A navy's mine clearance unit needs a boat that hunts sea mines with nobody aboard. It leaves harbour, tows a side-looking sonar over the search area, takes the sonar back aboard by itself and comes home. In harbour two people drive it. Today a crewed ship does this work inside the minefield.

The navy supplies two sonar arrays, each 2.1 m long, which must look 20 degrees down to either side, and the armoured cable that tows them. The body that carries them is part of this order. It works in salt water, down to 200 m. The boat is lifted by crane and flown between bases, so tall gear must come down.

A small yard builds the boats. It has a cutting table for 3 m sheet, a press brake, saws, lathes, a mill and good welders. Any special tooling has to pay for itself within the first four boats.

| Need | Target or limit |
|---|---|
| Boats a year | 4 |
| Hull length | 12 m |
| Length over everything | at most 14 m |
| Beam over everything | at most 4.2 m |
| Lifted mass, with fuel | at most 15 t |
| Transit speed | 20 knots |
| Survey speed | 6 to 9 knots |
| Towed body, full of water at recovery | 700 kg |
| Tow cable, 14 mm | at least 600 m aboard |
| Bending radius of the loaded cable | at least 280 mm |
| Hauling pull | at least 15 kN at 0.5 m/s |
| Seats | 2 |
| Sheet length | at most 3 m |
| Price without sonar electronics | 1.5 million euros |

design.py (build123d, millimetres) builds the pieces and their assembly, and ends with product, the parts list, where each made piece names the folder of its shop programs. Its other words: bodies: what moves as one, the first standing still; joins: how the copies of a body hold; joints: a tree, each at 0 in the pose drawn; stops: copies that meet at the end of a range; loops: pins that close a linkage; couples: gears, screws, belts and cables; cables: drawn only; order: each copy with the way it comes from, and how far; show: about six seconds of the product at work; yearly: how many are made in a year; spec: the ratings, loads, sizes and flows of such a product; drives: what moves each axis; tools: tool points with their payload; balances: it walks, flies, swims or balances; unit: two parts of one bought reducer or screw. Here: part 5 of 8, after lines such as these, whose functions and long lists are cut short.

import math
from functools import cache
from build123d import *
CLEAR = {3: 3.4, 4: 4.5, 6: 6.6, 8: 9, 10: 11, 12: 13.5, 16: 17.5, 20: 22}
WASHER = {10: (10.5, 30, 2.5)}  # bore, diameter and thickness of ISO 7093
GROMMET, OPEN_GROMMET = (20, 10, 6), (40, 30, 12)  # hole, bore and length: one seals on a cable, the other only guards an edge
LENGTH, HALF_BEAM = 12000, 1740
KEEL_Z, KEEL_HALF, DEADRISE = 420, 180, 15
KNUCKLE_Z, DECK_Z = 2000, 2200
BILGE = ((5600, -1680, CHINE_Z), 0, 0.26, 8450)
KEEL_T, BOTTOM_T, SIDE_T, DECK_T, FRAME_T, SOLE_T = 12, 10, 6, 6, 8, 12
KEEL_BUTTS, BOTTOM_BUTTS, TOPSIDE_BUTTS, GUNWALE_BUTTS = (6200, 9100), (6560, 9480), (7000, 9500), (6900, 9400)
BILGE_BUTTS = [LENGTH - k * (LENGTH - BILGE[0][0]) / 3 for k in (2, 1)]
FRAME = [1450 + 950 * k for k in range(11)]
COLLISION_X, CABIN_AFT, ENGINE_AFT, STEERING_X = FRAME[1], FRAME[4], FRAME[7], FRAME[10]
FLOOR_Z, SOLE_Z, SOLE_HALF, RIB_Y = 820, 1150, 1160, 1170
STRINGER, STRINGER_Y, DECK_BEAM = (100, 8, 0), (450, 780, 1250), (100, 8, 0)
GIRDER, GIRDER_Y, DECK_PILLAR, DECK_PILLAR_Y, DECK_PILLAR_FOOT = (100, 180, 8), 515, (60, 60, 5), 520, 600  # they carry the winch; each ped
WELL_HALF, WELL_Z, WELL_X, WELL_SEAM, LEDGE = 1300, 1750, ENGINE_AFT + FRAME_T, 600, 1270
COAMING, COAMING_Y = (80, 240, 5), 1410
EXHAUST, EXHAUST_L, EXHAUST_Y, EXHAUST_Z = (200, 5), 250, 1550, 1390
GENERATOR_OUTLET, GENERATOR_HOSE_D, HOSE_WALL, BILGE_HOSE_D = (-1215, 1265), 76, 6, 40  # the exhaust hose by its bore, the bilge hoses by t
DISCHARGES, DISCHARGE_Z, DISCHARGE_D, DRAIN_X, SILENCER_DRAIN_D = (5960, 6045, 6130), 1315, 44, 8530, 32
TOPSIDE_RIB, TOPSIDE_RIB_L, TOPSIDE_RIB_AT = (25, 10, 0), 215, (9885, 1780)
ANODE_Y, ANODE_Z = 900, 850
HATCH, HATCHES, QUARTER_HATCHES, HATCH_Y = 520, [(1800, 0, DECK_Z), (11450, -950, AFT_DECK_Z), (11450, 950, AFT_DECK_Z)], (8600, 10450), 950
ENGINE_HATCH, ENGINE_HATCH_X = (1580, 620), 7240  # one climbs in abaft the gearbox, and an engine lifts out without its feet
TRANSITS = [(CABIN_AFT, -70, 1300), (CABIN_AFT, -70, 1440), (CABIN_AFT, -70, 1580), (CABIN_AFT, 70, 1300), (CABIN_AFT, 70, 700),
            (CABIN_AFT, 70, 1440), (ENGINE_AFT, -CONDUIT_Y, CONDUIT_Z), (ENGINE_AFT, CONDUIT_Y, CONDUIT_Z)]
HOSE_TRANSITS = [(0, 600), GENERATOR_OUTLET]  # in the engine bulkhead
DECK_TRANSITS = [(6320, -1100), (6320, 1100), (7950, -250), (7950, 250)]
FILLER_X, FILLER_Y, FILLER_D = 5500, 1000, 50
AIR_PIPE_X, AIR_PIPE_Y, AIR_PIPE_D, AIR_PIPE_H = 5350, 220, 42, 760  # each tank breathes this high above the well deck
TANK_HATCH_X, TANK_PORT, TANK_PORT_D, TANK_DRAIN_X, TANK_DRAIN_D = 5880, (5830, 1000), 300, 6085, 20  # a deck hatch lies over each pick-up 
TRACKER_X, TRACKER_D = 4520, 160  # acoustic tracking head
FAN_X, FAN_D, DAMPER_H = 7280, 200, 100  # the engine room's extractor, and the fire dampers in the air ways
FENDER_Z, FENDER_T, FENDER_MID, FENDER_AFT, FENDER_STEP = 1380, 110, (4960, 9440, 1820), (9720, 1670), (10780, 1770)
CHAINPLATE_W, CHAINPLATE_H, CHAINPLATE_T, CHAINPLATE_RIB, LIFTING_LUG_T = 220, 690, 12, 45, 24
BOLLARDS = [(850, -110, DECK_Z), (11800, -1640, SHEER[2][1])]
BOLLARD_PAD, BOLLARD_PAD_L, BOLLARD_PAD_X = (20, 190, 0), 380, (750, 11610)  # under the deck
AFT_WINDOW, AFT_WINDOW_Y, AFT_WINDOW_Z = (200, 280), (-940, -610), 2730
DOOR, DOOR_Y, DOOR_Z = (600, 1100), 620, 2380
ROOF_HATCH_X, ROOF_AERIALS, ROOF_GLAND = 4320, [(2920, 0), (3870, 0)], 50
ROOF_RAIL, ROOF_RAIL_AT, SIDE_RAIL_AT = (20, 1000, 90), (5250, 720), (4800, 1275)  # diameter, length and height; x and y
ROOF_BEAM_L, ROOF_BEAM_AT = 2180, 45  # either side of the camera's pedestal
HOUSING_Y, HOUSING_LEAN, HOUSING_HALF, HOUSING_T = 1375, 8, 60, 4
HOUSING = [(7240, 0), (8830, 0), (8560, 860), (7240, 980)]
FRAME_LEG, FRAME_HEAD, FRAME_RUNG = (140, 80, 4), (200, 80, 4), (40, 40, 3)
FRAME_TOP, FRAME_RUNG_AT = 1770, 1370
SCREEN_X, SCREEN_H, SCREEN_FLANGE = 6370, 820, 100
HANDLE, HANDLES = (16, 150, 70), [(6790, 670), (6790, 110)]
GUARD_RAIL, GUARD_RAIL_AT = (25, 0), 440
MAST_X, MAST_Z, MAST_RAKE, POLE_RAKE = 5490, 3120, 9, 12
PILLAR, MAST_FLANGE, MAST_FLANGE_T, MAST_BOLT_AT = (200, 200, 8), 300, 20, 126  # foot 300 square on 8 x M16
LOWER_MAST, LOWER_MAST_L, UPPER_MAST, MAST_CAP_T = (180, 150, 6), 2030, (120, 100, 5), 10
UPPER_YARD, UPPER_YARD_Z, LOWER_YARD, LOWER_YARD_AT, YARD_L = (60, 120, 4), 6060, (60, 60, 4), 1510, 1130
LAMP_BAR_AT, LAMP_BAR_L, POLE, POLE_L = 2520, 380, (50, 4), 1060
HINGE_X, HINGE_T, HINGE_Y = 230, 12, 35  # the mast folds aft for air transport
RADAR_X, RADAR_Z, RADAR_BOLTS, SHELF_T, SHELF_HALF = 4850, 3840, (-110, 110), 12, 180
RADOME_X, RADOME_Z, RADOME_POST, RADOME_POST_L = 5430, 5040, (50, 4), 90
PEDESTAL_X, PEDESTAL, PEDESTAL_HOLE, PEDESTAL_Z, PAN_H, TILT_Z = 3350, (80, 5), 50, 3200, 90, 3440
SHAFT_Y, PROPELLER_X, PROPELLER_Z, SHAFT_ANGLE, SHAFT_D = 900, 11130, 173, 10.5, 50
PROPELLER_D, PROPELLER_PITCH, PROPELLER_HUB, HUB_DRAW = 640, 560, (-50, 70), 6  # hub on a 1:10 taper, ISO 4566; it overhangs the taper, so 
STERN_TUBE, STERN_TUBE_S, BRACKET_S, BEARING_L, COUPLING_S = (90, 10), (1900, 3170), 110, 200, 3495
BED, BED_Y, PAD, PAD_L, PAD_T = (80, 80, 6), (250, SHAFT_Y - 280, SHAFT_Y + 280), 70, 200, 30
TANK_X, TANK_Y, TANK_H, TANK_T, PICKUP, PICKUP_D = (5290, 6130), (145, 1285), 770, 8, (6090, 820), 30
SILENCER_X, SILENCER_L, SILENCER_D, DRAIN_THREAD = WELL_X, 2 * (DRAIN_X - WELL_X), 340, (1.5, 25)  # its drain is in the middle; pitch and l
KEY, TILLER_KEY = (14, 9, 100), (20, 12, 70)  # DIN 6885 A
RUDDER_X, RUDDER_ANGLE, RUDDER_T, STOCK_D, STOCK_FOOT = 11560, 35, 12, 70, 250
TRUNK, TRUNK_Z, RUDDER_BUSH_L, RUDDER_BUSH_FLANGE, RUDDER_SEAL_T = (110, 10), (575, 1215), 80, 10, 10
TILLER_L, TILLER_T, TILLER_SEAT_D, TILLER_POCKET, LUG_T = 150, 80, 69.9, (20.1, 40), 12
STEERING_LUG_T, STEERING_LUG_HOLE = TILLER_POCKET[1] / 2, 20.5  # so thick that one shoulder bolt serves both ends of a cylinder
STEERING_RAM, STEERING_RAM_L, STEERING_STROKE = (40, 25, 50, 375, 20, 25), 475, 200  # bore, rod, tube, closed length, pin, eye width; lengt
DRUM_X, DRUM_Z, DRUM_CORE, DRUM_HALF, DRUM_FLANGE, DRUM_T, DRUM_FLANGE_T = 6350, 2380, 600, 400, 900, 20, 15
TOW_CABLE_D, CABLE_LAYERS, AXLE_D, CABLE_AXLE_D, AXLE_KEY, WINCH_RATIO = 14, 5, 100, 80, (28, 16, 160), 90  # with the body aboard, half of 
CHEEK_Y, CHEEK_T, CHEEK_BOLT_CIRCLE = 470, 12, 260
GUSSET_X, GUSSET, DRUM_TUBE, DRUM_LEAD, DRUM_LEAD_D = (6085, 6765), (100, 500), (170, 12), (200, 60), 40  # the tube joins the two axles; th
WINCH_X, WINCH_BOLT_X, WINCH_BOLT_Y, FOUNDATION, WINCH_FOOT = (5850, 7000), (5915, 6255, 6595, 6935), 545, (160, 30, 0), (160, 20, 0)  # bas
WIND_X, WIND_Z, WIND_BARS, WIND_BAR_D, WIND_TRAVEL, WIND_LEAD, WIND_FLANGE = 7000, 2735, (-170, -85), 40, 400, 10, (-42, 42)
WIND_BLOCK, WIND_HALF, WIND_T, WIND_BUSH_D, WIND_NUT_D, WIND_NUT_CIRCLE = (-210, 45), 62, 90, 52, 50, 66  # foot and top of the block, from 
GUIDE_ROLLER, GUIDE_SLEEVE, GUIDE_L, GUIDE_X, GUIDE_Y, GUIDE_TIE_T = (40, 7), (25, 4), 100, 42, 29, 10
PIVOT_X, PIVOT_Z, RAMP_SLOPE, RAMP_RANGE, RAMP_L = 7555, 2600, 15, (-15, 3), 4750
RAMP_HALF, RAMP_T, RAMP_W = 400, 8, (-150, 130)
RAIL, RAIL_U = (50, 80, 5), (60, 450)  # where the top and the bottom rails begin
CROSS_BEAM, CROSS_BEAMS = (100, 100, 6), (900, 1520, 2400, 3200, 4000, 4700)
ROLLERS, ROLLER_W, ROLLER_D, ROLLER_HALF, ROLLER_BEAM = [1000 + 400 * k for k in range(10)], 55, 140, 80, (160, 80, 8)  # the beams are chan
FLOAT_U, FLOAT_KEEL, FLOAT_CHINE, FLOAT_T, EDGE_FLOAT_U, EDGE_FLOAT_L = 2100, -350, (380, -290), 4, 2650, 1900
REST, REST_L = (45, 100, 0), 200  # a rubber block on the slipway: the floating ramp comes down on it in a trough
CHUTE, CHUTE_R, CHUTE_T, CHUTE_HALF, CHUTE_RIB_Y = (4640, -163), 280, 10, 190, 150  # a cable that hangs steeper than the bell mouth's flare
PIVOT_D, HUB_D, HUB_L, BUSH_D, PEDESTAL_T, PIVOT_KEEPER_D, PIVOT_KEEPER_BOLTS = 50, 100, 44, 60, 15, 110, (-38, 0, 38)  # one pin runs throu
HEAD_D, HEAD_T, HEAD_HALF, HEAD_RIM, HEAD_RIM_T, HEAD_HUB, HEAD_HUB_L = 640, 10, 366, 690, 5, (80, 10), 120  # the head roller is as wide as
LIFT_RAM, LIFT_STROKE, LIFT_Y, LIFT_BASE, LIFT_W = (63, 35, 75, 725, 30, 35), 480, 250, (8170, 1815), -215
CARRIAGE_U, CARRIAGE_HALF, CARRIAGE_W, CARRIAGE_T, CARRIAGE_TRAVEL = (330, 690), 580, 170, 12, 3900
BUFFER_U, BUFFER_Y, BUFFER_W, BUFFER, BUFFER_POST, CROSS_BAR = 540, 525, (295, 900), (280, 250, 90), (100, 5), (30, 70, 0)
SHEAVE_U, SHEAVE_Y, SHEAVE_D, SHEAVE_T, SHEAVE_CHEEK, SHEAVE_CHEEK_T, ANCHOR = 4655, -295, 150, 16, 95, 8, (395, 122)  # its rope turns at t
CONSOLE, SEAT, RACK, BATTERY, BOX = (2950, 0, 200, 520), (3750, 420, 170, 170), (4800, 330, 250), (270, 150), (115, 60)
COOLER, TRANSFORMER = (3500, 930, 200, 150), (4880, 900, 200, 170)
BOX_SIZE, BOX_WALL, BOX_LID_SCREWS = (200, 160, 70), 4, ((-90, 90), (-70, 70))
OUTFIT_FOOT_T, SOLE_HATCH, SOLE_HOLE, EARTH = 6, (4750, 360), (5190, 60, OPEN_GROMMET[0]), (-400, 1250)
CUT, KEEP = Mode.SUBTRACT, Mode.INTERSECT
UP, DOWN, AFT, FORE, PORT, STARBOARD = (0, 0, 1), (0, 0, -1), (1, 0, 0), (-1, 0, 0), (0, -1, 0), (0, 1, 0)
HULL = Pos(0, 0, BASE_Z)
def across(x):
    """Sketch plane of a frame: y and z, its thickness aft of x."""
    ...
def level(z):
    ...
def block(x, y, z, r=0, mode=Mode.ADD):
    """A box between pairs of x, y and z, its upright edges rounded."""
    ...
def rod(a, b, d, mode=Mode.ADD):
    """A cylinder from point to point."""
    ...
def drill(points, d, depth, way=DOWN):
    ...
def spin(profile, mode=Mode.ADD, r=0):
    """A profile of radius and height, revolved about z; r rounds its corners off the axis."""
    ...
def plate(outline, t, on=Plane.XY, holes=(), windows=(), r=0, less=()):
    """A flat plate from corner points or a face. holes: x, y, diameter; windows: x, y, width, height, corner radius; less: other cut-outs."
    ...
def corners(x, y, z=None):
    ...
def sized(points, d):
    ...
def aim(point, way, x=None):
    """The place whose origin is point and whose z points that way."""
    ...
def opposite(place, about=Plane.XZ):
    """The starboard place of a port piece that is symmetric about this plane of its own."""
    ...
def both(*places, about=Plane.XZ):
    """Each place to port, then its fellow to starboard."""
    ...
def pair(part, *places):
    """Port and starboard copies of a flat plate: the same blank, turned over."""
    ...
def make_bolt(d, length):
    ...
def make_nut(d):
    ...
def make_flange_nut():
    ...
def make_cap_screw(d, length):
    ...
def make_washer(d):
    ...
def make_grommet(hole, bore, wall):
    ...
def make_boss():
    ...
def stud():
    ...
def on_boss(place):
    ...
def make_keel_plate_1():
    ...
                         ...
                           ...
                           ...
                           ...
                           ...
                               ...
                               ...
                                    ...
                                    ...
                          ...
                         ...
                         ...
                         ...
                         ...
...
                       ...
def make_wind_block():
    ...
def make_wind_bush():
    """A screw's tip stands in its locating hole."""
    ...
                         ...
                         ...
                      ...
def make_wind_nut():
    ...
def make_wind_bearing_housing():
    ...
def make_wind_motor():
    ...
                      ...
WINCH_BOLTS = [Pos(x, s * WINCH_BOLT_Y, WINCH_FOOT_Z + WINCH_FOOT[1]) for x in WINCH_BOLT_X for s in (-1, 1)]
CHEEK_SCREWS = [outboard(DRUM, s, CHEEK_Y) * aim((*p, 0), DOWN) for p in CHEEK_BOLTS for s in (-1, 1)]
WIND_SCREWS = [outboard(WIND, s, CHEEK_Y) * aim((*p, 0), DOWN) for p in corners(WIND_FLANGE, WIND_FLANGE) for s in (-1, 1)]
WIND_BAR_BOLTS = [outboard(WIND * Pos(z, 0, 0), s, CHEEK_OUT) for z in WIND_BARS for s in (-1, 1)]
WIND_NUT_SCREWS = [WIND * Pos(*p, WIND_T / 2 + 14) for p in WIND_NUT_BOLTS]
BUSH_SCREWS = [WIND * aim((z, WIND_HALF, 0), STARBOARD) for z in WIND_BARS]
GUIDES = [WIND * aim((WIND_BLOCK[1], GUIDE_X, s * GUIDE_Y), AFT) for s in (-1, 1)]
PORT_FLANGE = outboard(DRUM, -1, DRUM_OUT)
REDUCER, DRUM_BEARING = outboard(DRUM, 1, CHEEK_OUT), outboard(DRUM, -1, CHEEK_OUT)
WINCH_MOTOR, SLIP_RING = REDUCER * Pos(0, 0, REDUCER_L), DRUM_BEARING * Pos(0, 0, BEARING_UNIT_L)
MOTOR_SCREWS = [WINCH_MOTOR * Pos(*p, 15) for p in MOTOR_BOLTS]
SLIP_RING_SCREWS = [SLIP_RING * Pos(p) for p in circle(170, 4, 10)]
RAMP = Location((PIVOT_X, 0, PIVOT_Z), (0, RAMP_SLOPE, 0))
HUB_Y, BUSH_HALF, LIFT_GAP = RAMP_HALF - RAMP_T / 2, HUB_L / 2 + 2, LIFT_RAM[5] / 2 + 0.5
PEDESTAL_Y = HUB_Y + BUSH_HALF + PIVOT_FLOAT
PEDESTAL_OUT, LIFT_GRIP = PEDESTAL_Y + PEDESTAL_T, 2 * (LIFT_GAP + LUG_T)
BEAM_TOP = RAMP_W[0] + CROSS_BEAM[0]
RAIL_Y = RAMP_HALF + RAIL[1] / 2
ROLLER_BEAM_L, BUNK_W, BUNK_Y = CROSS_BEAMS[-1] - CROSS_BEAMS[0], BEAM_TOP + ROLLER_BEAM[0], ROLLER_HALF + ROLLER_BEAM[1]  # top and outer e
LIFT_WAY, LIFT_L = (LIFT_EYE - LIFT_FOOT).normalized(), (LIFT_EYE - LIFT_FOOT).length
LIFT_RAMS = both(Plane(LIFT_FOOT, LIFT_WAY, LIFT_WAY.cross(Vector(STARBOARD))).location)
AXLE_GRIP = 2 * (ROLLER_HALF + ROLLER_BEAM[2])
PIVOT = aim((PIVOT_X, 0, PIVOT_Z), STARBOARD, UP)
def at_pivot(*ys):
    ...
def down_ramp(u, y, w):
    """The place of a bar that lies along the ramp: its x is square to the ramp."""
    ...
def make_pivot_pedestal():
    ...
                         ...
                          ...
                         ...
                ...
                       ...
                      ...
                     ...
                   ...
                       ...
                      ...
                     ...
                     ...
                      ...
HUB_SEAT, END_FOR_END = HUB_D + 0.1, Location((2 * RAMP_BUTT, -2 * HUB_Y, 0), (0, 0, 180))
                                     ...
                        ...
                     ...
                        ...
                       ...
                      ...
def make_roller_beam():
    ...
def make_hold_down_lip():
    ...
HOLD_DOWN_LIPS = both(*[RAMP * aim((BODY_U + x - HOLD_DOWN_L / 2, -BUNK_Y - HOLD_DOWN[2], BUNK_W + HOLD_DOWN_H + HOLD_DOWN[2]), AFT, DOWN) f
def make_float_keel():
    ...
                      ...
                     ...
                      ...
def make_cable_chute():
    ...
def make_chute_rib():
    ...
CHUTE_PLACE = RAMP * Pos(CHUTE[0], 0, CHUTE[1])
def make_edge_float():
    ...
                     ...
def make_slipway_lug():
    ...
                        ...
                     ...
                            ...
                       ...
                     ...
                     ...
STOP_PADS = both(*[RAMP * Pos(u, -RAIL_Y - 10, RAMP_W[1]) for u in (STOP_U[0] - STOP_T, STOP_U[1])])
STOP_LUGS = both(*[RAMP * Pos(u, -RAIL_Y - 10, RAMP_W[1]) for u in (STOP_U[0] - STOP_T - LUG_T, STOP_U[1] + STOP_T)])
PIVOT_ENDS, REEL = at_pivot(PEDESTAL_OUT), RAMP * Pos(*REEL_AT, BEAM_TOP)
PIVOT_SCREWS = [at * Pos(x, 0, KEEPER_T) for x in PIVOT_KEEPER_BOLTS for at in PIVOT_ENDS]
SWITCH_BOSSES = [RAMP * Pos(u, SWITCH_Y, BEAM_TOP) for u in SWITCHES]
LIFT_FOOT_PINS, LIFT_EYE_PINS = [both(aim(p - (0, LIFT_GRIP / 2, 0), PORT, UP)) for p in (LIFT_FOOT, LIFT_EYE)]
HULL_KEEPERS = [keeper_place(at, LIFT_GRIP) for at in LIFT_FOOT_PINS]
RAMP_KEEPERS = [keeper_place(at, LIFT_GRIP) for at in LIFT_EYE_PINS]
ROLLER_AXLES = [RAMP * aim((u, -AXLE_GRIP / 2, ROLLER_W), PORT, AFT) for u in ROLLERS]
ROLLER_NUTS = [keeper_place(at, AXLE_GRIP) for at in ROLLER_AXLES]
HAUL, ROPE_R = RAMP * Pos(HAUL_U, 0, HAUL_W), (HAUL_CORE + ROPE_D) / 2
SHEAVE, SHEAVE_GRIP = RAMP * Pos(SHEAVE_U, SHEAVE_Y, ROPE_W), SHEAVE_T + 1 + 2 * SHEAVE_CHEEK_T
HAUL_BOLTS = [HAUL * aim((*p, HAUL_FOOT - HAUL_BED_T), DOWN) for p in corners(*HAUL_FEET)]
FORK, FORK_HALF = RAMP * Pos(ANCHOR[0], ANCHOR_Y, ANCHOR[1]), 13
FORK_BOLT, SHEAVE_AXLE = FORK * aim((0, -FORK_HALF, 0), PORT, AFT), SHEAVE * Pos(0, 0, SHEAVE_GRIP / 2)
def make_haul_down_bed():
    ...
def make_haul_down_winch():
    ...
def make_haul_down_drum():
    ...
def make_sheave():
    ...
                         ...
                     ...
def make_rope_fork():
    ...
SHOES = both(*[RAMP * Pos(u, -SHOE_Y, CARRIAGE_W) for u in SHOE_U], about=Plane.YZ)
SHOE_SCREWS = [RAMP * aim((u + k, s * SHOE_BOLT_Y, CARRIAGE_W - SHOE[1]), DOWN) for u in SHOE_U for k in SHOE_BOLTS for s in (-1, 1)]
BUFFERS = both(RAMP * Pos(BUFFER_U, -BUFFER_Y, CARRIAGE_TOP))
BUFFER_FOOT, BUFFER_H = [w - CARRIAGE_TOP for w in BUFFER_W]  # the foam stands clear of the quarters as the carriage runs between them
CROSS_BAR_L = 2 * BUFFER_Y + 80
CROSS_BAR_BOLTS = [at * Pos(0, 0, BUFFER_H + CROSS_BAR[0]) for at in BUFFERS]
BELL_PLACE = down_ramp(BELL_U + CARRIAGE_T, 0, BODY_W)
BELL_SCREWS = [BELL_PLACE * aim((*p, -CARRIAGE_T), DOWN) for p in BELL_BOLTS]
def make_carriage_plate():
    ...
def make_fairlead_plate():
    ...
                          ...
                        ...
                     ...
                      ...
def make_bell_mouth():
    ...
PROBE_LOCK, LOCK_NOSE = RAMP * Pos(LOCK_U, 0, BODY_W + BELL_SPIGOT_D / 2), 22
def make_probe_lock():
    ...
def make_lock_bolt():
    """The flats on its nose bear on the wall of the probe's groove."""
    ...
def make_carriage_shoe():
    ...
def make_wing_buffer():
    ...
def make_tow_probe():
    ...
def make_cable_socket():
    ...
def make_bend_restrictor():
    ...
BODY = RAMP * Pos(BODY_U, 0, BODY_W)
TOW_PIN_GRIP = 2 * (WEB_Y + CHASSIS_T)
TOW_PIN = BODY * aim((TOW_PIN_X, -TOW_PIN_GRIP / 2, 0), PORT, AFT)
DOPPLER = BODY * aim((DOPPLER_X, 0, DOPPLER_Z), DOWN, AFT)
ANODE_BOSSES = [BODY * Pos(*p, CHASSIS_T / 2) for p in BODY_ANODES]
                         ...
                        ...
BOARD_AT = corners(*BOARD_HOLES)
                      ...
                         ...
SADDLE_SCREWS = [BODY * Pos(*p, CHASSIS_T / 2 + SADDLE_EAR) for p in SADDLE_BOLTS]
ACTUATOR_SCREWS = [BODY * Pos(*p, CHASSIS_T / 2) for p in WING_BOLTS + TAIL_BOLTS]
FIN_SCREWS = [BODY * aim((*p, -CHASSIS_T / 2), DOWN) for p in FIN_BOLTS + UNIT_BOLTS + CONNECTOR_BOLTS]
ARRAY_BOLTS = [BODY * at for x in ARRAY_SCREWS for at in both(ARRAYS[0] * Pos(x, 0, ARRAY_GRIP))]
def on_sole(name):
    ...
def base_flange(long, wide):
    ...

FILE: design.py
def make_rack():
    """Shock-mounted case for 19 inch panels, 24 units of 44.45."""
    with BuildPart() as rack:
        block((-300, 300), (-265, 265), (0, 1200), 20)
        for k in range(6):
            block((-300, -292), (-241.3, 241.3), (80 + 177.8 * k, 250 + 177.8 * k), mode=CUT)
        base_flange(*RACK[1:])
    return rack.part


def make_battery_bank():
    with BuildPart() as bank:
        block((-245, 245), (-165, 165), (0, 380), 20)
        for x in (-180, 180):
            rod((x, 0, 380), (x, 0, 400), 30)
        base_flange(*BATTERY)
    return bank.part


def cabinet(long, wide, high):
    with BuildPart() as case:
        block((25 - long, long - 25), (-wide, wide), (0, high), 15)
        for z in range(80, high - 60, 40):
            block((60 - long, long - 60), (-wide, 6 - wide), (z, z + 20), mode=CUT)
        base_flange(long, wide)
    return case.part


def make_air_conditioner(): return cabinet(*COOLER[2:], 420)
def make_transformer(): return cabinet(*TRANSFORMER[2:], 480)


def make_controller_box():
    long, wide, high = BOX_SIZE
    with BuildPart() as box:
        base_flange(*BOX)
        block((-long / 2, long / 2), (-wide / 2, wide / 2), (0, high), 8)
        block((BOX_WALL - long / 2, long / 2 - BOX_WALL), (BOX_WALL - wide / 2, wide / 2 - BOX_WALL), (12, high), 44, CUT)
        drill(corners(*BOX_LID_SCREWS, high), 6, 30)
        drill([(*p, 12) for p in BOARD_AT], 3, 9)
        for side in (-1, 1):
            drill([(side * long / 2, 0, 42)], GROMMET[0], BOX_WALL, (-side, 0, 0))
    return box.part


def make_box_lid(): return plate(centred(BOX_SIZE), BOX_WALL, level(BOX_SIZE[2]), sized(corners(*BOX_LID_SCREWS), CLEAR[6]), r=8)


def make_stop_button():
    with BuildPart() as station:
        block((-34, 34), (-34, 34), (0, 53), 6)
        spin([(0, 53), (15, 53), (15, 73), (20, 73), (20, 86), (12, 92), (0, 92)])
        stud()
    return station.part


def make_extinguisher(): return fitting([(95, 0), (100, 20), (100, 470), (30, 540), (30, 600)], 8)


BOX_BOARDS = [at * Pos(0, 0, 12) for at in on_sole("Controller box")]
BOX_STANDOFFS, BOX_BOARD_SCREWS = [at for board in BOX_BOARDS for at in standoffs(board)], [at for board in BOX_BOARDS for at in board_screws(board)]
LID_SCREWS = [at * Pos(*p, BOX_SIZE[2] + BOX_WALL) for at in on_sole("Controller box") for p in corners(*BOX_LID_SCREWS)]
FITTINGS["Emergency stop"] = both(aim((MAST_X, -PILLAR[1] / 2, DECK_Z + 500), PORT, AFT))
FITTINGS["Extinguisher"] = [Pos(6270, BED_Y[2] + 10, BED_Z)]
FITTINGS["Earth bolt"] = [aim((CABIN_AFT, *EARTH), FORE)]
FITTINGS["Deck lamp"] = [LEAN * aim((7710, FRAME_TOP - FRAME_HEAD[0], 0), (0, -1, 0), AFT), opposite(LEAN * aim((*meet(*AFT_LEG, *height(FRAME_RUNG_AT + 100)), -FRAME_LEG[1] / 2), DOWN, AFT)),
                         aim((CABIN_AFT + FRAME_T, AFT_WINDOW_Y[1], 2980), AFT, UP)]
FITTINGS["Winch lamp"] = [LEAN * aim((6960, SCREEN_H + HOUSING_T / 2, 0), (0, 1, 0), AFT)]
FITTINGS["Radar transponder"] = [on_platform(7840, 1)]
BOX_GROMMETS = [at * aim((s * BOX_SIZE[0] / 2, 0, 42), (s, 0, 0)) for at in on_sole("Controller box") for s in (-1, 1)]
ROOF_GROMMETS = [*[on_roof(x, y + ROOF_GLAND) for x, y in ROOF_AERIALS], on_roof(PEDESTAL_X) * aim((0, 0, -DECK_T), DOWN)]
SOLE_GROMMETS = [Pos(SOLE_HOLE[0], s * SOLE_HOLE[1], SOLE_Z) for s in (-1, 1)]
STOPS = fitted("Emergency stop") + [on_sole("Helm console")[0] * Pos(-100, 0, 1200)]


if __name__ == "__main__":
    assembly = Compound(children=[
        HULL * make_keel_plate_1(),  # Keel plate 1-1
        *[HULL * Pos(x - KEEL_BUTTS[0], 0, 0) * make_keel_plate_2() for x in KEEL_BUTTS],  # Keel plate 2
        *[HULL * at * make_stringer() for at in STRINGERS],  # Stringer
        *pair(make_bow_frame()),  # Bow frame
        *pair(make_collision_bulkhead()),  # Collision bulkhead
        HULL * make_forefoot_floor_1(),  # Forefoot floor 1-1
        HULL * make_forefoot_floor_2(),  # Forefoot floor 2-1
        HULL * make_cabin_floor_1(),  # Cabin floor 1-1
        HULL * make_cabin_floor_2(),  # Cabin floor 2-1
        HULL * make_cabin_bulkhead(),  # Cabin bulkhead-1
        *[HULL * Pos(x - FRAME[5], 0, 0) * make_engine_floor() for x in FRAME[5:7]],  # Engine floor
        HULL * make_engine_bulkhead(),  # Engine bulkhead-1
        HULL * make_aft_frame_1(),  # Aft frame 1-1
        HULL * make_aft_frame_2(),  # Aft frame 2-1
        HULL * make_aft_frame_3(),  # Aft frame 3-1
        *pair(make_cabin_rib_1()),  # Cabin rib 1
        *pair(make_cabin_rib_2()),  # Cabin rib 2
        *pair(make_wing_bulkhead()),  # Wing bulkhead
        *pair(make_side_frame_1(), *[Pos(x - FRAME[5], 0, 0) for x in FRAME[5:9]]),  # Side frame 1
        *pair(make_side_frame_2()),  # Side frame 2
        *pair(make_side_frame_3()),  # Side frame 3
        *pair(make_lifting_frame_1()),  # Lifting frame 1
        *pair(make_lifting_frame_2()),  # Lifting frame 2
        *pair(make_forefoot_plate()),  # Forefoot plate
        *pair(make_bottom_plate_1()),  # Bottom plate 1
        *pair(make_bottom_plate_2()),  # Bottom plate 2
        *pair(make_bottom_plate_3()),  # Bottom plate 3
        HULL * make_port_bilge_plate_1(),  # Port bilge plate 1-1
        HULL * make_port_bilge_plate_2(),  # Port bilge plate 2-1
        HULL * make_starboard_bilge_plate_1(),  # Starboard bilge plate 1-1
        HULL * make_starboard_bilge_plate_2(),  # Starboard bilge plate 2-1
        *pair(make_bilge_plate_3(), *[Pos(x - BILGE_BUTTS[0], 0, 0) for x in (BILGE[0][0], *BILGE_BUTTS)]),  # Bilge plate 3
        *pair(make_chine_flat_1()),  # Chine flat 1
        *pair(make_chine_flat_2()),  # Chine flat 2
        *pair(make_chine_flat_3()),  # Chine flat 3
        *pair(make_chine_flat_4(), *[Pos(x - BILGE_BUTTS[0], 0, 0) for x in BILGE_BUTTS]),  # Chine flat 4
        HULL * make_port_topside_1(),  # Port topside 1-1
        HULL * make_port_topside_2(),  # Port topside 2-1
        HULL * make_starboard_topside_1(),  # Starboard topside 1-1
        HULL * make_starboard_topside_2(),  # Starboard topside 2-1
        *pair(make_topside_3()),  # Topside 3
        *pair(make_topside_4()),  # Topside 4
        *pair(make_topside_5()),  # Topside 5
        HULL * make_port_gunwale_1(),  # Port gunwale 1-1
        HULL * make_port_gunwale_2(),  # Port gunwale 2-1
        HULL * make_starboard_gunwale_1(),  # Starboard gunwale 1-1
        HULL * make_starboard_gunwale_2(),  # Starboard gunwale 2-1
        *pair(make_gunwale_3()),  # Gunwale 3
        *pair(make_gunwale_4()),  # Gunwale 4
        *pair(make_gunwale_5()),  # Gunwale 5
        HULL * make_transom(),  # Transom-1
        *pair(make_transom_wing()),  # Transom wing
        *[HULL * at * make_exhaust_outlet() for at in EXHAUST_OUTLETS],  # Exhaust outlet
        *[HULL * at * Pos(0, 0, EXHAUST_L) * make_outlet_end() for at in EXHAUST_OUTLETS],  # Outlet end
        *[HULL * at * Pos(0, 0, EXHAUST_L + SIDE_T) * make_exhaust_spigot() for at in EXHAUST_OUTLETS],  # Exhaust spigot
        *[HULL * at * make_discharge() for at in both(*[aim((x, -HALF_BEAM, DISCHARGE_Z), STARBOARD, UP) for x in DISCHARGES])],  # Discharge
        HULL * aim((LENGTH, *GENERATOR_OUTLET), AFT) * make_generator_outlet(),  # Generator outlet-1
        *[HULL * at * make_silencer_drain() for at in both(aim((DRAIN_X, -HALF_BEAM, DISCHARGE_Z), PORT, UP))],  # Silencer drain
        *[HULL * at * make_topside_rib() for at in both(aim((TOPSIDE_RIB_AT[0], -HALF_BEAM - SIDE_T - TOPSIDE_RIB[0] / 2, TOPSIDE_RIB_AT[1]), UP, PORT))],  # Topside rib
        *[HULL * aim((LENGTH + BOTTOM_T, s * ANODE_Y, ANODE_Z), AFT, STARBOARD) * make_anode() for s in (-1, 1)],  # Anode
        *[HULL * Pos(x - DECK_PILLAR[0] / 2, s * DECK_PILLAR_Y, DECK_PILLAR_FOOT) * make_deck_pillar() for x in FRAME[5:7] for s in (-1, 1)],  # Deck pillar
        *[HULL * aim((ENGINE_AFT, s * GIRDER_Y, WELL_Z - GIRDER[0] / 2), FORE, UP) * make_deck_girder() for s in (-1, 1)],  # Deck girder
        *[HULL * at * make_deck_beam() for at in DECK_BEAMS + SIDE_BEAMS],  # Deck beam
        *[HULL * at * make_slipway_girder() for at in SLIPWAY_GIRDERS],  # Slipway girder
        *[HULL * at * make_bollard_pad() for at in both(*[aim((x, y, z - BOLLARD_PAD[0] / 2), AFT, UP) for x, (_, y, z) in zip(BOLLARD_PAD_X, BOLLARDS)]) + PILLAR_CAPS],  # Bollard pad
        *pair(make_foredeck_1()),  # Foredeck 1
        *pair(make_margin_deck()),  # Margin deck
        *pair(make_side_deck_1()),  # Side deck 1
        *pair(make_side_deck_2()),  # Side deck 2
        *pair(make_gunwale_cap_1()),  # Gunwale cap 1
        *pair(make_gunwale_cap_2()),  # Gunwale cap 2
        *pair(make_gunwale_cap_3()),  # Gunwale cap 3
        HULL * make_winch_deck(),  # Winch deck-1
        *pair(make_engine_deck()),  # Engine deck
        *pair(make_quarter_deck()),  # Quarter deck
        *pair(make_aft_deck()),  # Aft deck
        *[HULL * Pos(SLIPWAY.x_dir * k * SLIPWAY_L / 2) * make_slipway_1() for k in (0, 1)],  # Slipway 1
        HULL * RAMP_REST * aim((0, -REST_L / 2, REST[0] / 2), STARBOARD, UP) * make_rest_pad(),  # Rest pad-1
        *pair(make_slot_wall_1()),  # Slot wall 1
        *pair(make_slot_wall_2()),  # Slot wall 2
        *pair(make_well_wall_1()),  # Well wall 1
        *pair(make_well_wall_2()),  # Well wall 2
        *pair(make_well_wall_3()),  # Well wall 3
        *[HULL * at * make_stern_coaming() for at in both(aim((COAMING_X, -COAMING_Y, CAP_Z + COAMING[0] / 2), AFT, UP))],  # Stern coaming
        *[HULL * at * make_hatch() for at in [*HATCH_PLACES, on_roof(ROOF_HATCH_X), Pos(*SOLE_HATCH, SOLE_Z), *both(Pos(TANK_HATCH_X, -HATCH_Y, WELL_Z + DECK_T))]],  # Deck hatch
        *[HULL * at * make_hatch(*ENGINE_HATCH) for at in both(Pos(ENGINE_HATCH_X, -HATCH_Y, WELL_Z + DECK_T))],  # Engine hatch
        *[HULL * at * make_fire_damper() for at in DAMPERS],  # Fire damper
        HULL * Pos(FAN_X, 0, WELL_Z + DECK_T) * make_extractor_fan(),  # Extractor fan-1
        *[HULL * at * make_transit() for at in [*[aim(p, FORE) for p in TRANSITS], *[Pos(x, y, WELL_Z + DECK_T) for x, y in [*DECK_TRANSITS, (MAST_X, 0)]], *[aim((ENGINE_AFT + FRAME_T, *p), AFT) for p in HOSE_TRANSITS]]],  # Cable transit
        *[HULL * at * make_bollard() for at in both(*[Pos(x, y, z + DECK_T) for x, y, z in BOLLARDS])],  # Bollard
        *pair(make_chainplate(), *chainplate_places()),  # Chainplate
        *pair(make_lifting_lug(), *[at * Pos(s * CHAINPLATE_RIB, 0, 0) for at in chainplate_places() for s in (-1, 1)]),  # Lifting lug
        *pair(make_discharge_guard()),  # Discharge guard
        HULL * make_port_bow_fender(),  # Port bow fender-1
        HULL * make_starboard_bow_fender(),  # Starboard bow fender-1
        HULL * make_port_shoulder_fender(),  # Port shoulder fender-1
        HULL * make_starboard_shoulder_fender(),  # Starboard shoulder fender-1
        *[HULL * at * make_midship_fender() for at in fender_places(FENDER_MID[0], FENDER_MID[2])],  # Midship fender
        *[HULL * at * make_quarter_fender() for at in fender_places(*FENDER_AFT)],  # Quarter fender
        *[HULL * at * make_fender_riser() for at in both(aim((FENDER_AFT[0], -HALF_BEAM - SIDE_T, FENDER_AFT[1]), FORE, PORT) * Pos(0, 0, -RISER_L), about=level(RISER_L / 2))],  # Fender riser
        *pair(make_stern_buffer()),  # Stern buffer
        HULL * make_cabin_back(),  # Cabin back-1
        HULL * make_cabin_front(),  # Cabin front-1
        *pair(make_cabin_side_1()),  # Cabin side 1
        *pair(make_cabin_side_2()),  # Cabin side 2
        HULL * make_roof_1(),  # Roof 1-1
        HULL * make_roof_2(),  # Roof 2-1
        *[HULL * on_roof(PEDESTAL_X) * aim((s * ROOF_BEAM_AT, -ROOF_BEAM_L / 2, -DECK_T - DECK_BEAM[0] / 2), STARBOARD, UP) * make_roof_beam() for s in (-1, 1)],  # Roof beam
        *pair(make_eave()),  # Eave
        *pair(make_roof_cheek()),  # Roof cheek

        HULL * across(CABIN_AFT + FRAME_T).location * Pos(DOOR_Y, DOOR_Z) * make_cabin_door(),  # Cabin door-1
        HULL * CABIN_FAN_PLACE * make_cabin_fan(),  # Cabin fan-1
        *[HULL * at * make_grommet(*GROMMET) for at in ROOF_GROMMETS + BOX_GROMMETS],  # Roof grommet
        *pair(make_side_gasket(), SIDE_PANE),  # Side window gasket
        *pair(make_side_pane(), SIDE_PANE),  # Side window
        *[HULL * at * make_windscreen_gasket() for at in WINDSCREENS],  # Windscreen gasket
        *[HULL * at * make_windscreen() for at in WINDSCREENS],  # Windscreen
        *[HULL * at * make_aft_gasket() for at in AFT_PANES],  # Aft window gasket
        *[HULL * at * make_aft_pane() for at in AFT_PANES],  # Aft window
        *pair(make_housing_outside(), LEAN),  # Housing outside
        *pair(make_housing_inside(), LEAN),  # Housing inside
        *pair(make_housing_front(), LEAN),  # Housing front
        *pair(make_leg_outside(), LEAN),  # Leg outside
        *pair(make_leg_inside(), LEAN),  # Leg inside
        *pair(make_leg_back(), LEAN),  # Leg back
        *pair(make_air_grille(), LEAN),  # Air grille
        *[HULL * at * make_housing_cap() for at in both(LEAN * MEMBERS["cap"][0])],  # Housing cap
        *[HULL * at * make_frame_fore_leg() for at in both(LEAN * MEMBERS["fore"][0])],  # Frame fore leg
        *[HULL * at * make_frame_aft_leg() for at in both(LEAN * MEMBERS["aft"][0])],  # Frame aft leg
        *[HULL * at * make_frame_head() for at in both(LEAN * MEMBERS["head"][0])],  # Frame head
        *[HULL * at * make_frame_rung() for at in both(LEAN * MEMBERS["rung"][0])],  # Frame rung
        *pair(make_frame_platform()),  # Frame platform
        HULL * make_outrigger(),  # Outrigger-1
        *[HULL * at * make_winch_screen() for at in both(LEAN, about=across((SCREEN_X + HOUSING[0][0]) / 2))],  # Winch screen
        *pair(make_screen_end(), LEAN),  # Screen end
        *[HULL * at * make_grab_handle() for at in both(*[LEAN * Pos(x, y, HOUSING_HALF) for x, y in HANDLES])],  # Grab handle
        *[HULL * at * make_roof_rail() for at in both(on_roof(ROOF_RAIL_AT[0], -ROOF_RAIL_AT[1]) * Rot(0, 0, 90), about=Plane.YZ) + both(on_roof(SIDE_RAIL_AT[0], -SIDE_RAIL_AT[1]))],  # Roof rail
        *[HULL * at * make_guard_rail() for at in both(LEAN * aim((SCREEN_X, GUARD_RAIL_AT, 0), FORE, UP))],  # Guard rail
        HULL * Pos(MAST_X, 0, WELL_Z + DECK_T) * make_mast_pillar(),  # Mast pillar-1
        *pair(make_pillar_web()),  # Pillar web
        HULL * make_pillar_tie(),  # Pillar tie-1
        HULL * Pos(MAST_X, 0, MAST_JOINT - MAST_FLANGE_T) * make_pillar_flange(),  # Pillar flange-1
        *[HULL * Location((HINGE_PIN[0], s * y, HINGE_PIN[1]), (turn, 0, 0)) * make_mast_hinge() for y, turn in ((HINGE_Y, 0), (HINGE_Y + HINGE_T, 180)) for s in (-1, 1)],  # Mast hinge
        HULL * Pos(MAST_X, 0, MAST_JOINT) * make_mast_flange(),  # Mast flange-1
        HULL * MAST * make_lower_mast(),  # Lower mast-1
        HULL * MAST * Pos(0, 0, LOWER_MAST_L) * make_mast_cap(),  # Mast cap-1
        HULL * MAST * Pos(0, 0, UPPER_MAST_AT) * make_upper_mast(),  # Upper mast-1
        HULL * aim((YARD_X, -YARD_L / 2, UPPER_YARD_Z), STARBOARD, UP) * make_upper_yard(),  # Upper yard-1
        HULL * YARD_TOP * aim((0, -YARD_L / 2, -LOWER_YARD[0] / 2), STARBOARD, UP) * make_lower_yard(),  # Lower yard-1
        HULL * LAMP_BAR * aim((0, -LAMP_BAR_L / 2, 0), STARBOARD, UP) * make_lamp_bar(),  # Lamp bar-1
        HULL * POLE_PLACE * make_top_pole(),  # Top pole-1
        HULL * make_radar_shelf(),  # Radar shelf-1
        *pair(make_shelf_bracket()),  # Shelf bracket
        HULL * make_radome_shelf(),  # Radome shelf-1
        *pair(make_radome_bracket()),  # Radome bracket
        HULL * Pos(RADOME_X, 0, RADOME_Z) * make_radome_post(),  # Radome post-1
        *[HULL * at * make_boss() for at in [*sum(FITTINGS.values(), []), *SWITCH_BOSSES, DOPPLER, REEL, *ANODE_BOSSES, SEA_PUMP, *GRILLE_BOSSES]],  # Boss
        *[HULL * at * make_grommet(*OPEN_GROMMET) for at in MAST_GROMMETS + SOLE_GROMMETS],  # Mast grommet
        *[HULL * at * make_bolt(16, 40) for at in MAST_FOOT_BOLTS + CHEEK_SCREWS + WIND_BAR_BOLTS + MOUNT_BOLTS],  # Bolt M16 with thread lock
        HULL * Pos(RADAR_X, 0, RADAR_Z) * make_radar_pedestal(),  # Radar pedestal-1
        HULL * Pos(RADAR_X, 0, RADAR_Z) * make_radar_array(),  # Radar array-1
        *[HULL * at * make_bolt(10, 40) for at in [*RADAR_SCREWS, *BELL_SCREWS, FORK_BOLT, *BUSH_SCREWS]],  # Bolt M10 with thread lock
        HULL * Pos(PEDESTAL_FOOT) * make_camera_pedestal(),  # Camera pedestal-1
        HULL * CAMERA * Pos(0, 0, -SHELF_T) * make_pedestal_cap(),  # Pedestal cap-1
        HULL * CAMERA * make_pan_base(),  # Camera pan base-1
        HULL * CAMERA * make_pan_head(),  # Camera pan head-1
        HULL * CAMERA * Pos(0, 0, TILT_Z - PEDESTAL_Z) * make_tilt_head(),  # Camera tilt head-1
        *[HULL * at * make_cap_screw(8, 30) for at in PAN_SCREWS + SLIP_RING_SCREWS + WIND_SCREWS + WIND_NUT_SCREWS + ARRAY_BOLTS + FIN_SCREWS + ACTUATOR_SCREWS],  # Screw M8 with nylon patch
        *[HULL * at * make_thermal_camera() for at in fitted("Thermal camera")],  # Thermal camera
        *[HULL * at * make_radome() for at in fitted("Radome")],  # Radome
        *[HULL * at * make_horn() for at in fitted("Horn")],  # Horn
        *[HULL * at * make_whip_aerial() for at in fitted("Whip aerial")],  # Whip aerial
        *[HULL * at * make_lamp() for at in fitted("Lamp")],  # Lamp
        *[HULL * at * make_day_shape() for at in fitted("Day shape")],  # Day shape
        *[HULL * at * make_wind_sensor() for at in fitted("Wind sensor")],  # Wind sensor
        *[HULL * at * make_satellite_aerial() for at in fitted("Satellite aerial")],  # Satellite aerial
        *[HULL * at * make_stub_aerial() for at in fitted("Stub aerial")],  # Stub aerial
        *[HULL * at * make_beacon() for at in fitted("Beacon")],  # Beacon
        *[HULL * at * make_ensign() for at in fitted("Ensign")],  # Ensign
        *[HULL * at * make_floodlight() for at in fitted("Floodlight") + fitted("Deck lamp")],  # Floodlight
        *[HULL * at * make_lamp() for at in fitted("Winch lamp")],  # Winch lamp
        *[HULL * at * make_transponder() for at in fitted("Radar transponder")],  # Radar transponder
        *[HULL * at * make_engine_bed() for at in both(*[aim((CABIN_AFT + FRAME_T, -y, FLOOR_Z + BED[0] / 2), AFT, UP) for y in BED_Y])],  # Engine bed
        *[HULL * at * aim((-PAD_L / 2, 0, -PAD_T / 2), AFT, UP) * make_bed_pad() for at in ENGINE_MOUNTS + POWER_UNIT_PADS],  # Bed pad
        *[HULL * at * make_stern_tube() for at in on_shaft(STERN_TUBE_S[0])],  # Stern tube
        *pair(make_bracket_strut()),  # Bracket strut
        *pair(make_strut_floor()),  # Strut floor
        *[HULL * at * make_bracket_boss() for at in on_shaft(BRACKET_S)],  # Bracket boss
        *[HULL * at * make_rudder_trunk() for at in both(Pos(RUDDER_X, -SHAFT_Y, TRUNK_Z[0]))],  # Rudder trunk
        *pair(make_trunk_knee()),  # Trunk knee
        *pair(make_trunk_web()),  # Trunk web
        *pair(make_steering_post()),  # Steering post
        *[HULL * at * make_steering_lug() for at in both(Pos(STEERING_BASE + (0, 0, LUG_GAP)), Pos(STEERING_BASE - (0, 0, LUG_GAP + STEERING_LUG_T)))],  # Steering lug
        *[HULL * at * make_tank_shell() for at in TANKS],  # Fuel tank shell
        *[HULL * at * make_tank_baffle() for at in TANKS],  # Fuel tank baffle
        *[HULL * at * Pos(0, s * (TANK_WIDE + TANK_T) / 2, 0) * make_tank_end() for s in (-1, 1) for at in TANKS],  # Fuel tank end
        *pair(make_tank_top(), TANKS[0]),  # Fuel tank top
        *[HULL * Pos(PICKUP[0], s * PICKUP[1], TANK_TOP) * make_fuel_pickup() for s in (-1, 1)],  # Fuel pickup
        *[HULL * Pos(FILLER_X, s * FILLER_Y, WELL_Z + DECK_T) * make_fuel_filler() for s in (-1, 1)],  # Fuel filler
        *[HULL * Pos(AIR_PIPE_X, s * AIR_PIPE_Y, WELL_Z + DECK_T) * make_air_pipe() for s in (-1, 1)],  # Tank air pipe
        *[HULL * Pos(TANK_PORT[0], s * TANK_PORT[1], TANK_TOP) * make_tank_port() for s in (-1, 1)],  # Tank cleaning port
        *[HULL * Pos(TANK_DRAIN_X, s * sum(TANK_Y) / 2, BED_Z) * make_tank_drain() for s in (-1, 1)],  # Tank drain
        *[HULL * at * make_sea_strainer() for at in SEACOCKS],  # Sea strainer
        HULL * Pos(TRACKER_X, 0, KEEL_Z) * make_tracking_head(),  # Tracking head-1
        *[HULL * at * make_silencer() for at in both(aim((SILENCER_X, -EXHAUST_Y, EXHAUST_Z), AFT, UP), about=level(SILENCER_L / 2))],  # Silencer
        *[HULL * at * make_bilge_pump() for at in fitted("Bilge pump")],  # Bilge pump
        HULL * on_boss(SEA_PUMP) * make_sea_pump(),  # Sea water pump-1
        *[HULL * at * make_engine_mount() for at in ENGINE_MOUNTS],  # Engine mount
        *[HULL * at * make_flange_nut() for at in MOUNT_NUTS],  # Flange lock nut M20
        *[HULL * at * make_engine() for at in both(Pos(0, -SHAFT_Y, 0))],  # Diesel engine
        *[HULL * at * make_gearbox_output() for at in on_shaft(COUPLING_S)],  # Gearbox output
        HULL * make_port_exhaust_riser(),  # Port exhaust riser-1
        HULL * make_starboard_exhaust_riser(),  # Starboard exhaust riser-1
        HULL * make_generator(),  # Generator-1
        HULL * make_power_unit(),  # Hydraulic power unit-1
        *[HULL * at * make_bolt(20, 45) for at in POWER_UNIT_BOLTS + WINCH_BOLTS],  # Foundation bolt with thread lock
        *[HULL * at * make_shaft_bearing() for s in (BRACKET_S, STERN_TUBE_S[0]) for at in on_shaft(s)],  # Shaft bearing
        *[HULL * at * make_shaft_seal() for at in on_shaft(STERN_TUBE_S[1])],  # Shaft seal
        *[HULL * at * make_propeller_shaft() for at in on_shaft(0)],  # Propeller shaft
        *[HULL * at * key * make_key() for key in SHAFT_KEYS for at in on_shaft(0)],  # Shaft key
        *[HULL * at * make_shaft_coupling() for at in on_shaft(COUPLING_S)],  # Shaft coupling
        *[HULL * at * make_cap_screw(12, 45) for at in COUPLING_SCREWS + MOTOR_SCREWS + HAUL_BOLTS + CROSS_BAR_BOLTS + BRACE_SCREWS + GRILLE_SCREWS],  # Screw M12 with thread lock
        HULL * on_shaft(0)[0] * make_port_propeller(),  # Port propeller-1
        HULL * on_shaft(0)[1] * make_starboard_propeller(),  # Starboard propeller-1
        *[HULL * at * make_propeller_nut() for at in on_shaft(PROPELLER_HUB[0])],  # Propeller nut
        *[HULL * at * Pos(0, 0, TRUNK_Z[1] - RUDDER_BUSH_L - RUDDER_SEAL_T) * make_rudder_seal() for at in RUDDERS],  # Rudder seal
        *[HULL * at * make_rudder_bush() for at in both(Pos(RUDDER_X, -SHAFT_Y, TRUNK_Z[1]), aim((RUDDER_X, -SHAFT_Y, TRUNK_Z[0]), DOWN, AFT))],  # Rudder bush
        *[HULL * at * make_rudder_blade() for at in RUDDERS],  # Rudder blade
        *[HULL * at * Pos(0, 0, STOCK_FOOT) * make_rudder_stock() for at in RUDDER_HEADS],  # Rudder stock
        *[HULL * at * Pos(STOCK_D / 2, 0, TILLER_Z + TILLER_T / 2) * make_key(TILLER_KEY) for at in RUDDER_HEADS],  # Tiller key
        *[HULL * at * Pos(0, 0, TILLER_Z) * make_tiller() for at in RUDDER_HEADS],  # Tiller
        *[HULL * at * make_steering_barrel() for at in STEERING_RAMS],  # Steering cylinder barrel
        *[HULL * at * Pos(STEERING_RAM_L - STEERING_RAM[3], 0, 0) * make_steering_rod() for at in STEERING_RAMS],  # Steering cylinder rod
        *[HULL * at * make_pin_bolt(TILLER_GRIP) for at in TILLER_BOLTS + BASE_BOLTS],  # Tiller bolt with thread lock
        *[HULL * at * make_nut(16) for at in [*BASE_NUTS, *ROLLER_NUTS, keeper_place(SHEAVE_AXLE, SHEAVE_GRIP), keeper_place(TOW_PIN, TOW_PIN_GRIP), *HINGE_NUT]],  # Lock nut M16
        *[HULL * at * make_winch_foundation() for at in winch_bars(FOUNDATION, FOUNDATION_Z)],  # Winch foundation
        *[HULL * at * make_winch_foot() for at in winch_bars(WINCH_FOOT, WINCH_FOOT_Z)],  # Winch foot
        *pair(make_winch_cheek()),  # Winch cheek
        *pair(make_winch_gusset(), *[Pos(x, -CHEEK_OUT, WINCH_FOOT_Z + WINCH_FOOT[1]) for x in GUSSET_X]),  # Winch gusset
        *[HULL * DRUM * Rot(0, 0, a) * make_drum_core() for a in (0, 180)],  # Drum core
        *[HULL * outboard(DRUM, s, DRUM_HALF) * make_drum_flange() for s in (-1, 1)],  # Drum flange
        HULL * PORT_FLANGE * aim((0, 0, -DRUM_FLANGE_T), DOWN, AFT) * make_drum_tube(),  # Drum tube-1
        HULL * PORT_FLANGE * make_cable_clamp(),  # Cable clamp-1
        HULL * PORT_FLANGE * make_cable_axle(),  # Cable axle-1
        HULL * outboard(DRUM, 1, DRUM_OUT) * make_drive_axle(),  # Drive axle-1
        HULL * outboard(DRUM, 1, DRUM_OUT) * Pos(AXLE_D / 2, 0, AXLE_KEY_AT) * make_key(AXLE_KEY),  # Drum key-1
        HULL * DRUM * make_tow_cable(),  # Tow cable-1
        HULL * DRUM_BEARING * make_drum_bearing_housing(),  # Drum bearing housing-1
        HULL * DRUM_BEARING * make_drum_bearing_ring(),  # Drum bearing ring-1
        HULL * SLIP_RING * make_slip_ring_stator(),  # Slip ring stator-1
        HULL * SLIP_RING * make_slip_ring_rotor(),  # Slip ring rotor-1
        HULL * REDUCER * make_reducer_housing(),  # Winch reducer housing-1
        HULL * REDUCER * make_reducer_output(),  # Winch reducer output-1
        HULL * REDUCER * make_reducer_input(),  # Winch reducer input-1
        HULL * WINCH_MOTOR * make_winch_motor_stator(),  # Winch motor stator-1
        HULL * WINCH_MOTOR * make_winch_motor_rotor(),  # Winch motor rotor-1
        HULL * WINCH_MOTOR * Pos(0, 0, MOTOR_L) * make_winch_brake(),  # Winch brake and encoder-1
        *[HULL * WIND * Pos(z, 0, -CHEEK_Y) * make_wind_bar() for z in WIND_BARS],  # Level wind bar
        *[HULL * outboard(WIND * Pos(WIND_BARS[1], 0, 0), s, CHEEK_Y - WIND_STOP_L) * make_wind_stop() for s in (-1, 1)],  # Level wind buffer
        HULL * WIND * make_wind_block(),  # Level wind block-1
        *[HULL * WIND * Pos(z, 0, 0) * make_wind_bush() for z in WIND_BARS],  # Level wind bush
        *[HULL * at * make_guide_sleeve() for at in GUIDES],  # Guide sleeve
        *[HULL * at * make_guide_roller() for at in GUIDES],  # Guide roller
        HULL * WIND * aim((WIND_BLOCK[1] + GUIDE_L, GUIDE_X, 0), AFT, STARBOARD) * make_guide_tie(),  # Guide tie-1
        *[HULL * at * make_bolt(16, 130) for at in [at * Pos(0, 0, GUIDE_L + GUIDE_TIE_T) for at in GUIDES] + HINGE_BOLT],  # Guide bolt with thread lock
        HULL * WIND * Pos(0, 0, WIND_T / 2) * make_wind_nut(),  # Level wind nut-1
        HULL * WIND * make_wind_screw(),  # Level wind screw-1
        HULL * outboard(WIND, -1, CHEEK_OUT) * make_wind_motor(),  # Level wind motor-1
        HULL * outboard(WIND, -1, CHEEK_OUT) * make_wind_ring(),  # Level wind motor output-1
        HULL * outboard(WIND, 1, CHEEK_OUT) * make_wind_bearing_housing(),  # Screw bearing housing-1
        HULL * outboard(WIND, 1, CHEEK_OUT) * make_wind_ring(),  # Screw bearing ring-1
        *[HULL * Pos(PIVOT_X, s * (PEDESTAL_Y + PEDESTAL_T / 2), PIVOT_Z) * make_pivot_pedestal() for s in (-1, 1)],  # Pivot pedestal
        HULL * make_pedestal_web(),  # Pedestal web-1
        *pair(make_pedestal_knee()),  # Pedestal knee
        *[HULL * Pos(0, y + s * (LIFT_GAP + LUG_T / 2), 0) * make_slipway_lug() for y in (-LIFT_Y, LIFT_Y) for s in (-1, 1)],  # Slipway lug
        *[HULL * PIVOT * Rot(0, 0, a) * make_head_shell() for a in (0, 180)],  # Head roller shell
        *[HULL * at * make_head_disc() for at in at_pivot(HEAD_HALF - HEAD_HUB_L, HEAD_HALF - FRAME_T)],  # Head roller disc
        *[HULL * at * make_head_hub() for at in at_pivot(HEAD_HALF - HEAD_HUB_L)],  # Head roller hub
        *[HULL * at * make_head_rim() for at in at_pivot(HEAD_HALF)],  # Head roller rim
        *[HULL * at * make_head_bush() for at in at_pivot(HEAD_HALF)],  # Head roller bush
        *[HULL * at * make_hub() for at in at_pivot(HUB_Y)],  # Ramp hub
        *[HULL * at * make_pivot_bush() for at in at_pivot(HUB_Y)],  # Ramp bush
        HULL * PIVOT * Pos(0, 0, -PEDESTAL_OUT) * make_pivot_pin(),  # Pivot pin-1
        *[HULL * at * make_pivot_keeper() for at in PIVOT_ENDS],  # Pivot keeper
        *[HULL * at * make_lift_pin() for at in LIFT_FOOT_PINS + LIFT_EYE_PINS],  # Ram pin
        *[HULL * at * make_keeper() for at in HULL_KEEPERS + RAMP_KEEPERS + STOCK_KEEPERS],  # Pin keeper
        *[HULL * at * make_bolt(10, 20) for at in keeper_bolts(HULL_KEEPERS + RAMP_KEEPERS + STOCK_KEEPERS) + PIVOT_SCREWS],  # Keeper bolt with thread lock
        *[HULL * at * make_lift_barrel() for at in LIFT_RAMS],  # Lift cylinder barrel
        *[HULL * at * Pos(LIFT_L - LIFT_RAM[3], 0, 0) * make_lift_rod() for at in LIFT_RAMS],  # Lift cylinder rod

        *[HULL * RAMP * aim((u, RAMP_T - RAMP_HALF, BEAM_TOP - CROSS_BEAM[0] / 2), STARBOARD, UP) * make_cross_beam() for u in CROSS_BEAMS],  # Cross beam
        *pair(make_ramp_side_1(), RAMP),  # Ramp side 1
        *pair(make_ramp_side_2(), RAMP, RAMP * END_FOR_END),  # Ramp side 2
        *[HULL * at * make_top_rail() for at in both(down_ramp(RAIL_U[0], -RAIL_Y, RAMP_W[1] - RAIL[0] / 2))],  # Top rail
        *[HULL * at * make_bottom_rail() for at in both(down_ramp(RAIL_U[1], -RAIL_Y, RAMP_W[0] + RAIL[0] / 2))],  # Bottom rail
        *[HULL * at * make_roller_beam() for at in both(down_ramp(CROSS_BEAMS[0], -ROLLER_HALF, BEAM_TOP + ROLLER_BEAM[0] / 2), about=level(ROLLER_BEAM_L / 2))],  # Roller beam
        *[HULL * at * make_hold_down_lip() for at in HOLD_DOWN_LIPS],  # Hold-down lip
        HULL * RAMP * make_float_top(),  # Float top-1
        HULL * RAMP * make_float_keel(),  # Float keel-1
        HULL * RAMP * make_float_end(),  # Float end-1
        HULL * RAMP * make_ramp_end(),  # Ramp end-1
        *[HULL * CHUTE_PLACE * Pos(0, s * CHUTE_RIB_Y, 0) * make_chute_rib() for s in (-1, 1)],  # Chute rib
        HULL * CHUTE_PLACE * make_cable_chute(),  # Cable chute-1
        *[HULL * RAMP * Pos(CROSS_BEAMS[1], y + s * (LIFT_GAP + LUG_T / 2), LIFT_W) * make_ramp_lug() for y in (-LIFT_Y, LIFT_Y) for s in (-1, 1)],  # Ramp lug
        *[HULL * at * make_stop_lug() for at in STOP_LUGS],  # Stop lug
        HULL * RAMP * make_haul_down_bed(),  # Haul-down bed-1
        HULL * HAUL * make_haul_down_winch(),  # Haul-down winch-1
        HULL * HAUL * make_haul_down_drum(),  # Haul-down drum-1
        *[HULL * SHEAVE * Pos(0, 0, w) * make_sheave_cheek() for w in (-SHEAVE_GRIP / 2, SHEAVE_GRIP / 2 - SHEAVE_CHEEK_T)],  # Sheave cheek
        HULL * SHEAVE * make_sheave(),  # Sheave-1
        HULL * SHEAVE_AXLE * make_pin_bolt(SHEAVE_GRIP),  # Sheave axle-1
        *[HULL * on_boss(at) * make_carriage_switch() for at in SWITCH_BOSSES],  # Carriage switch
        HULL * on_boss(REEL) * make_cable_reel(),  # Cable reel-1
        *[HULL * at * make_stop_pad() for at in STOP_PADS],  # Stop pad
        HULL * RAMP * make_ramp_nose(),  # Ramp nose-1
        *[HULL * at * make_edge_float() for at in both(down_ramp(EDGE_FLOAT_U, 110 - RAMP_HALF, BEAM_TOP))],  # Edge float
        *[HULL * RAMP * aim((u, 0, ROLLER_W), STARBOARD, AFT) * make_roller() for u in ROLLERS],  # Roller
        *[HULL * at * make_pin_bolt(AXLE_GRIP) for at in ROLLER_AXLES],  # Roller axle
        HULL * RAMP * make_carriage_plate(),  # Carriage plate-1
        HULL * RAMP * make_fairlead_plate(),  # Fairlead plate-1
        *pair(make_fairlead_knee(), RAMP),  # Fairlead knee
        *[HULL * at * make_buffer_post() for at in BUFFERS],  # Buffer post
        *[HULL * at * Pos(0, 0, BUFFER_H - CARRIAGE_T) * make_post_cap() for at in BUFFERS],  # Post cap
        *[HULL * at * make_wing_buffer() for at in BUFFERS],  # Wing buffer
        HULL * RAMP * aim((BUFFER_U, -CROSS_BAR_L / 2, BUFFER_W[1] + CROSS_BAR[0] / 2), STARBOARD, UP) * make_cross_bar(),  # Cross bar-1
        HULL * BELL_PLACE * make_bell_mouth(),  # Bell mouth-1
        HULL * PROBE_LOCK * make_probe_lock(),  # Probe lock-1
        HULL * PROBE_LOCK * make_lock_bolt(),  # Probe lock bolt-1
        HULL * FORK * make_rope_lug(),  # Rope lug-1
        HULL * FORK * make_rope_fork(),  # Rope fork-1
        *[HULL * at * make_carriage_shoe() for at in SHOES],  # Carriage shoe
        *[HULL * at * make_washer(10) for at in SHOE_SCREWS],  # Shoe washer
        *[HULL * at * make_bolt(10, 120) for at in [*[at * Pos(0, 0, WASHER[10][2]) for at in SHOE_SCREWS], *SADDLE_SCREWS]],  # Shoe bolt with thread lock
        HULL * BODY * make_fore_chassis(),  # Fore chassis-1
        HULL * BODY * make_aft_chassis(),  # Aft chassis-1
        HULL * BELL_PLACE * make_tow_probe(),  # Tow probe-1
        HULL * BELL_PLACE * make_cable_socket(),  # Cable socket-1
        HULL * BELL_PLACE * make_bend_restrictor(),  # Bend restrictor-1
        HULL * TOW_PIN * make_pin_bolt(TOW_PIN_GRIP),  # Tow pin-1
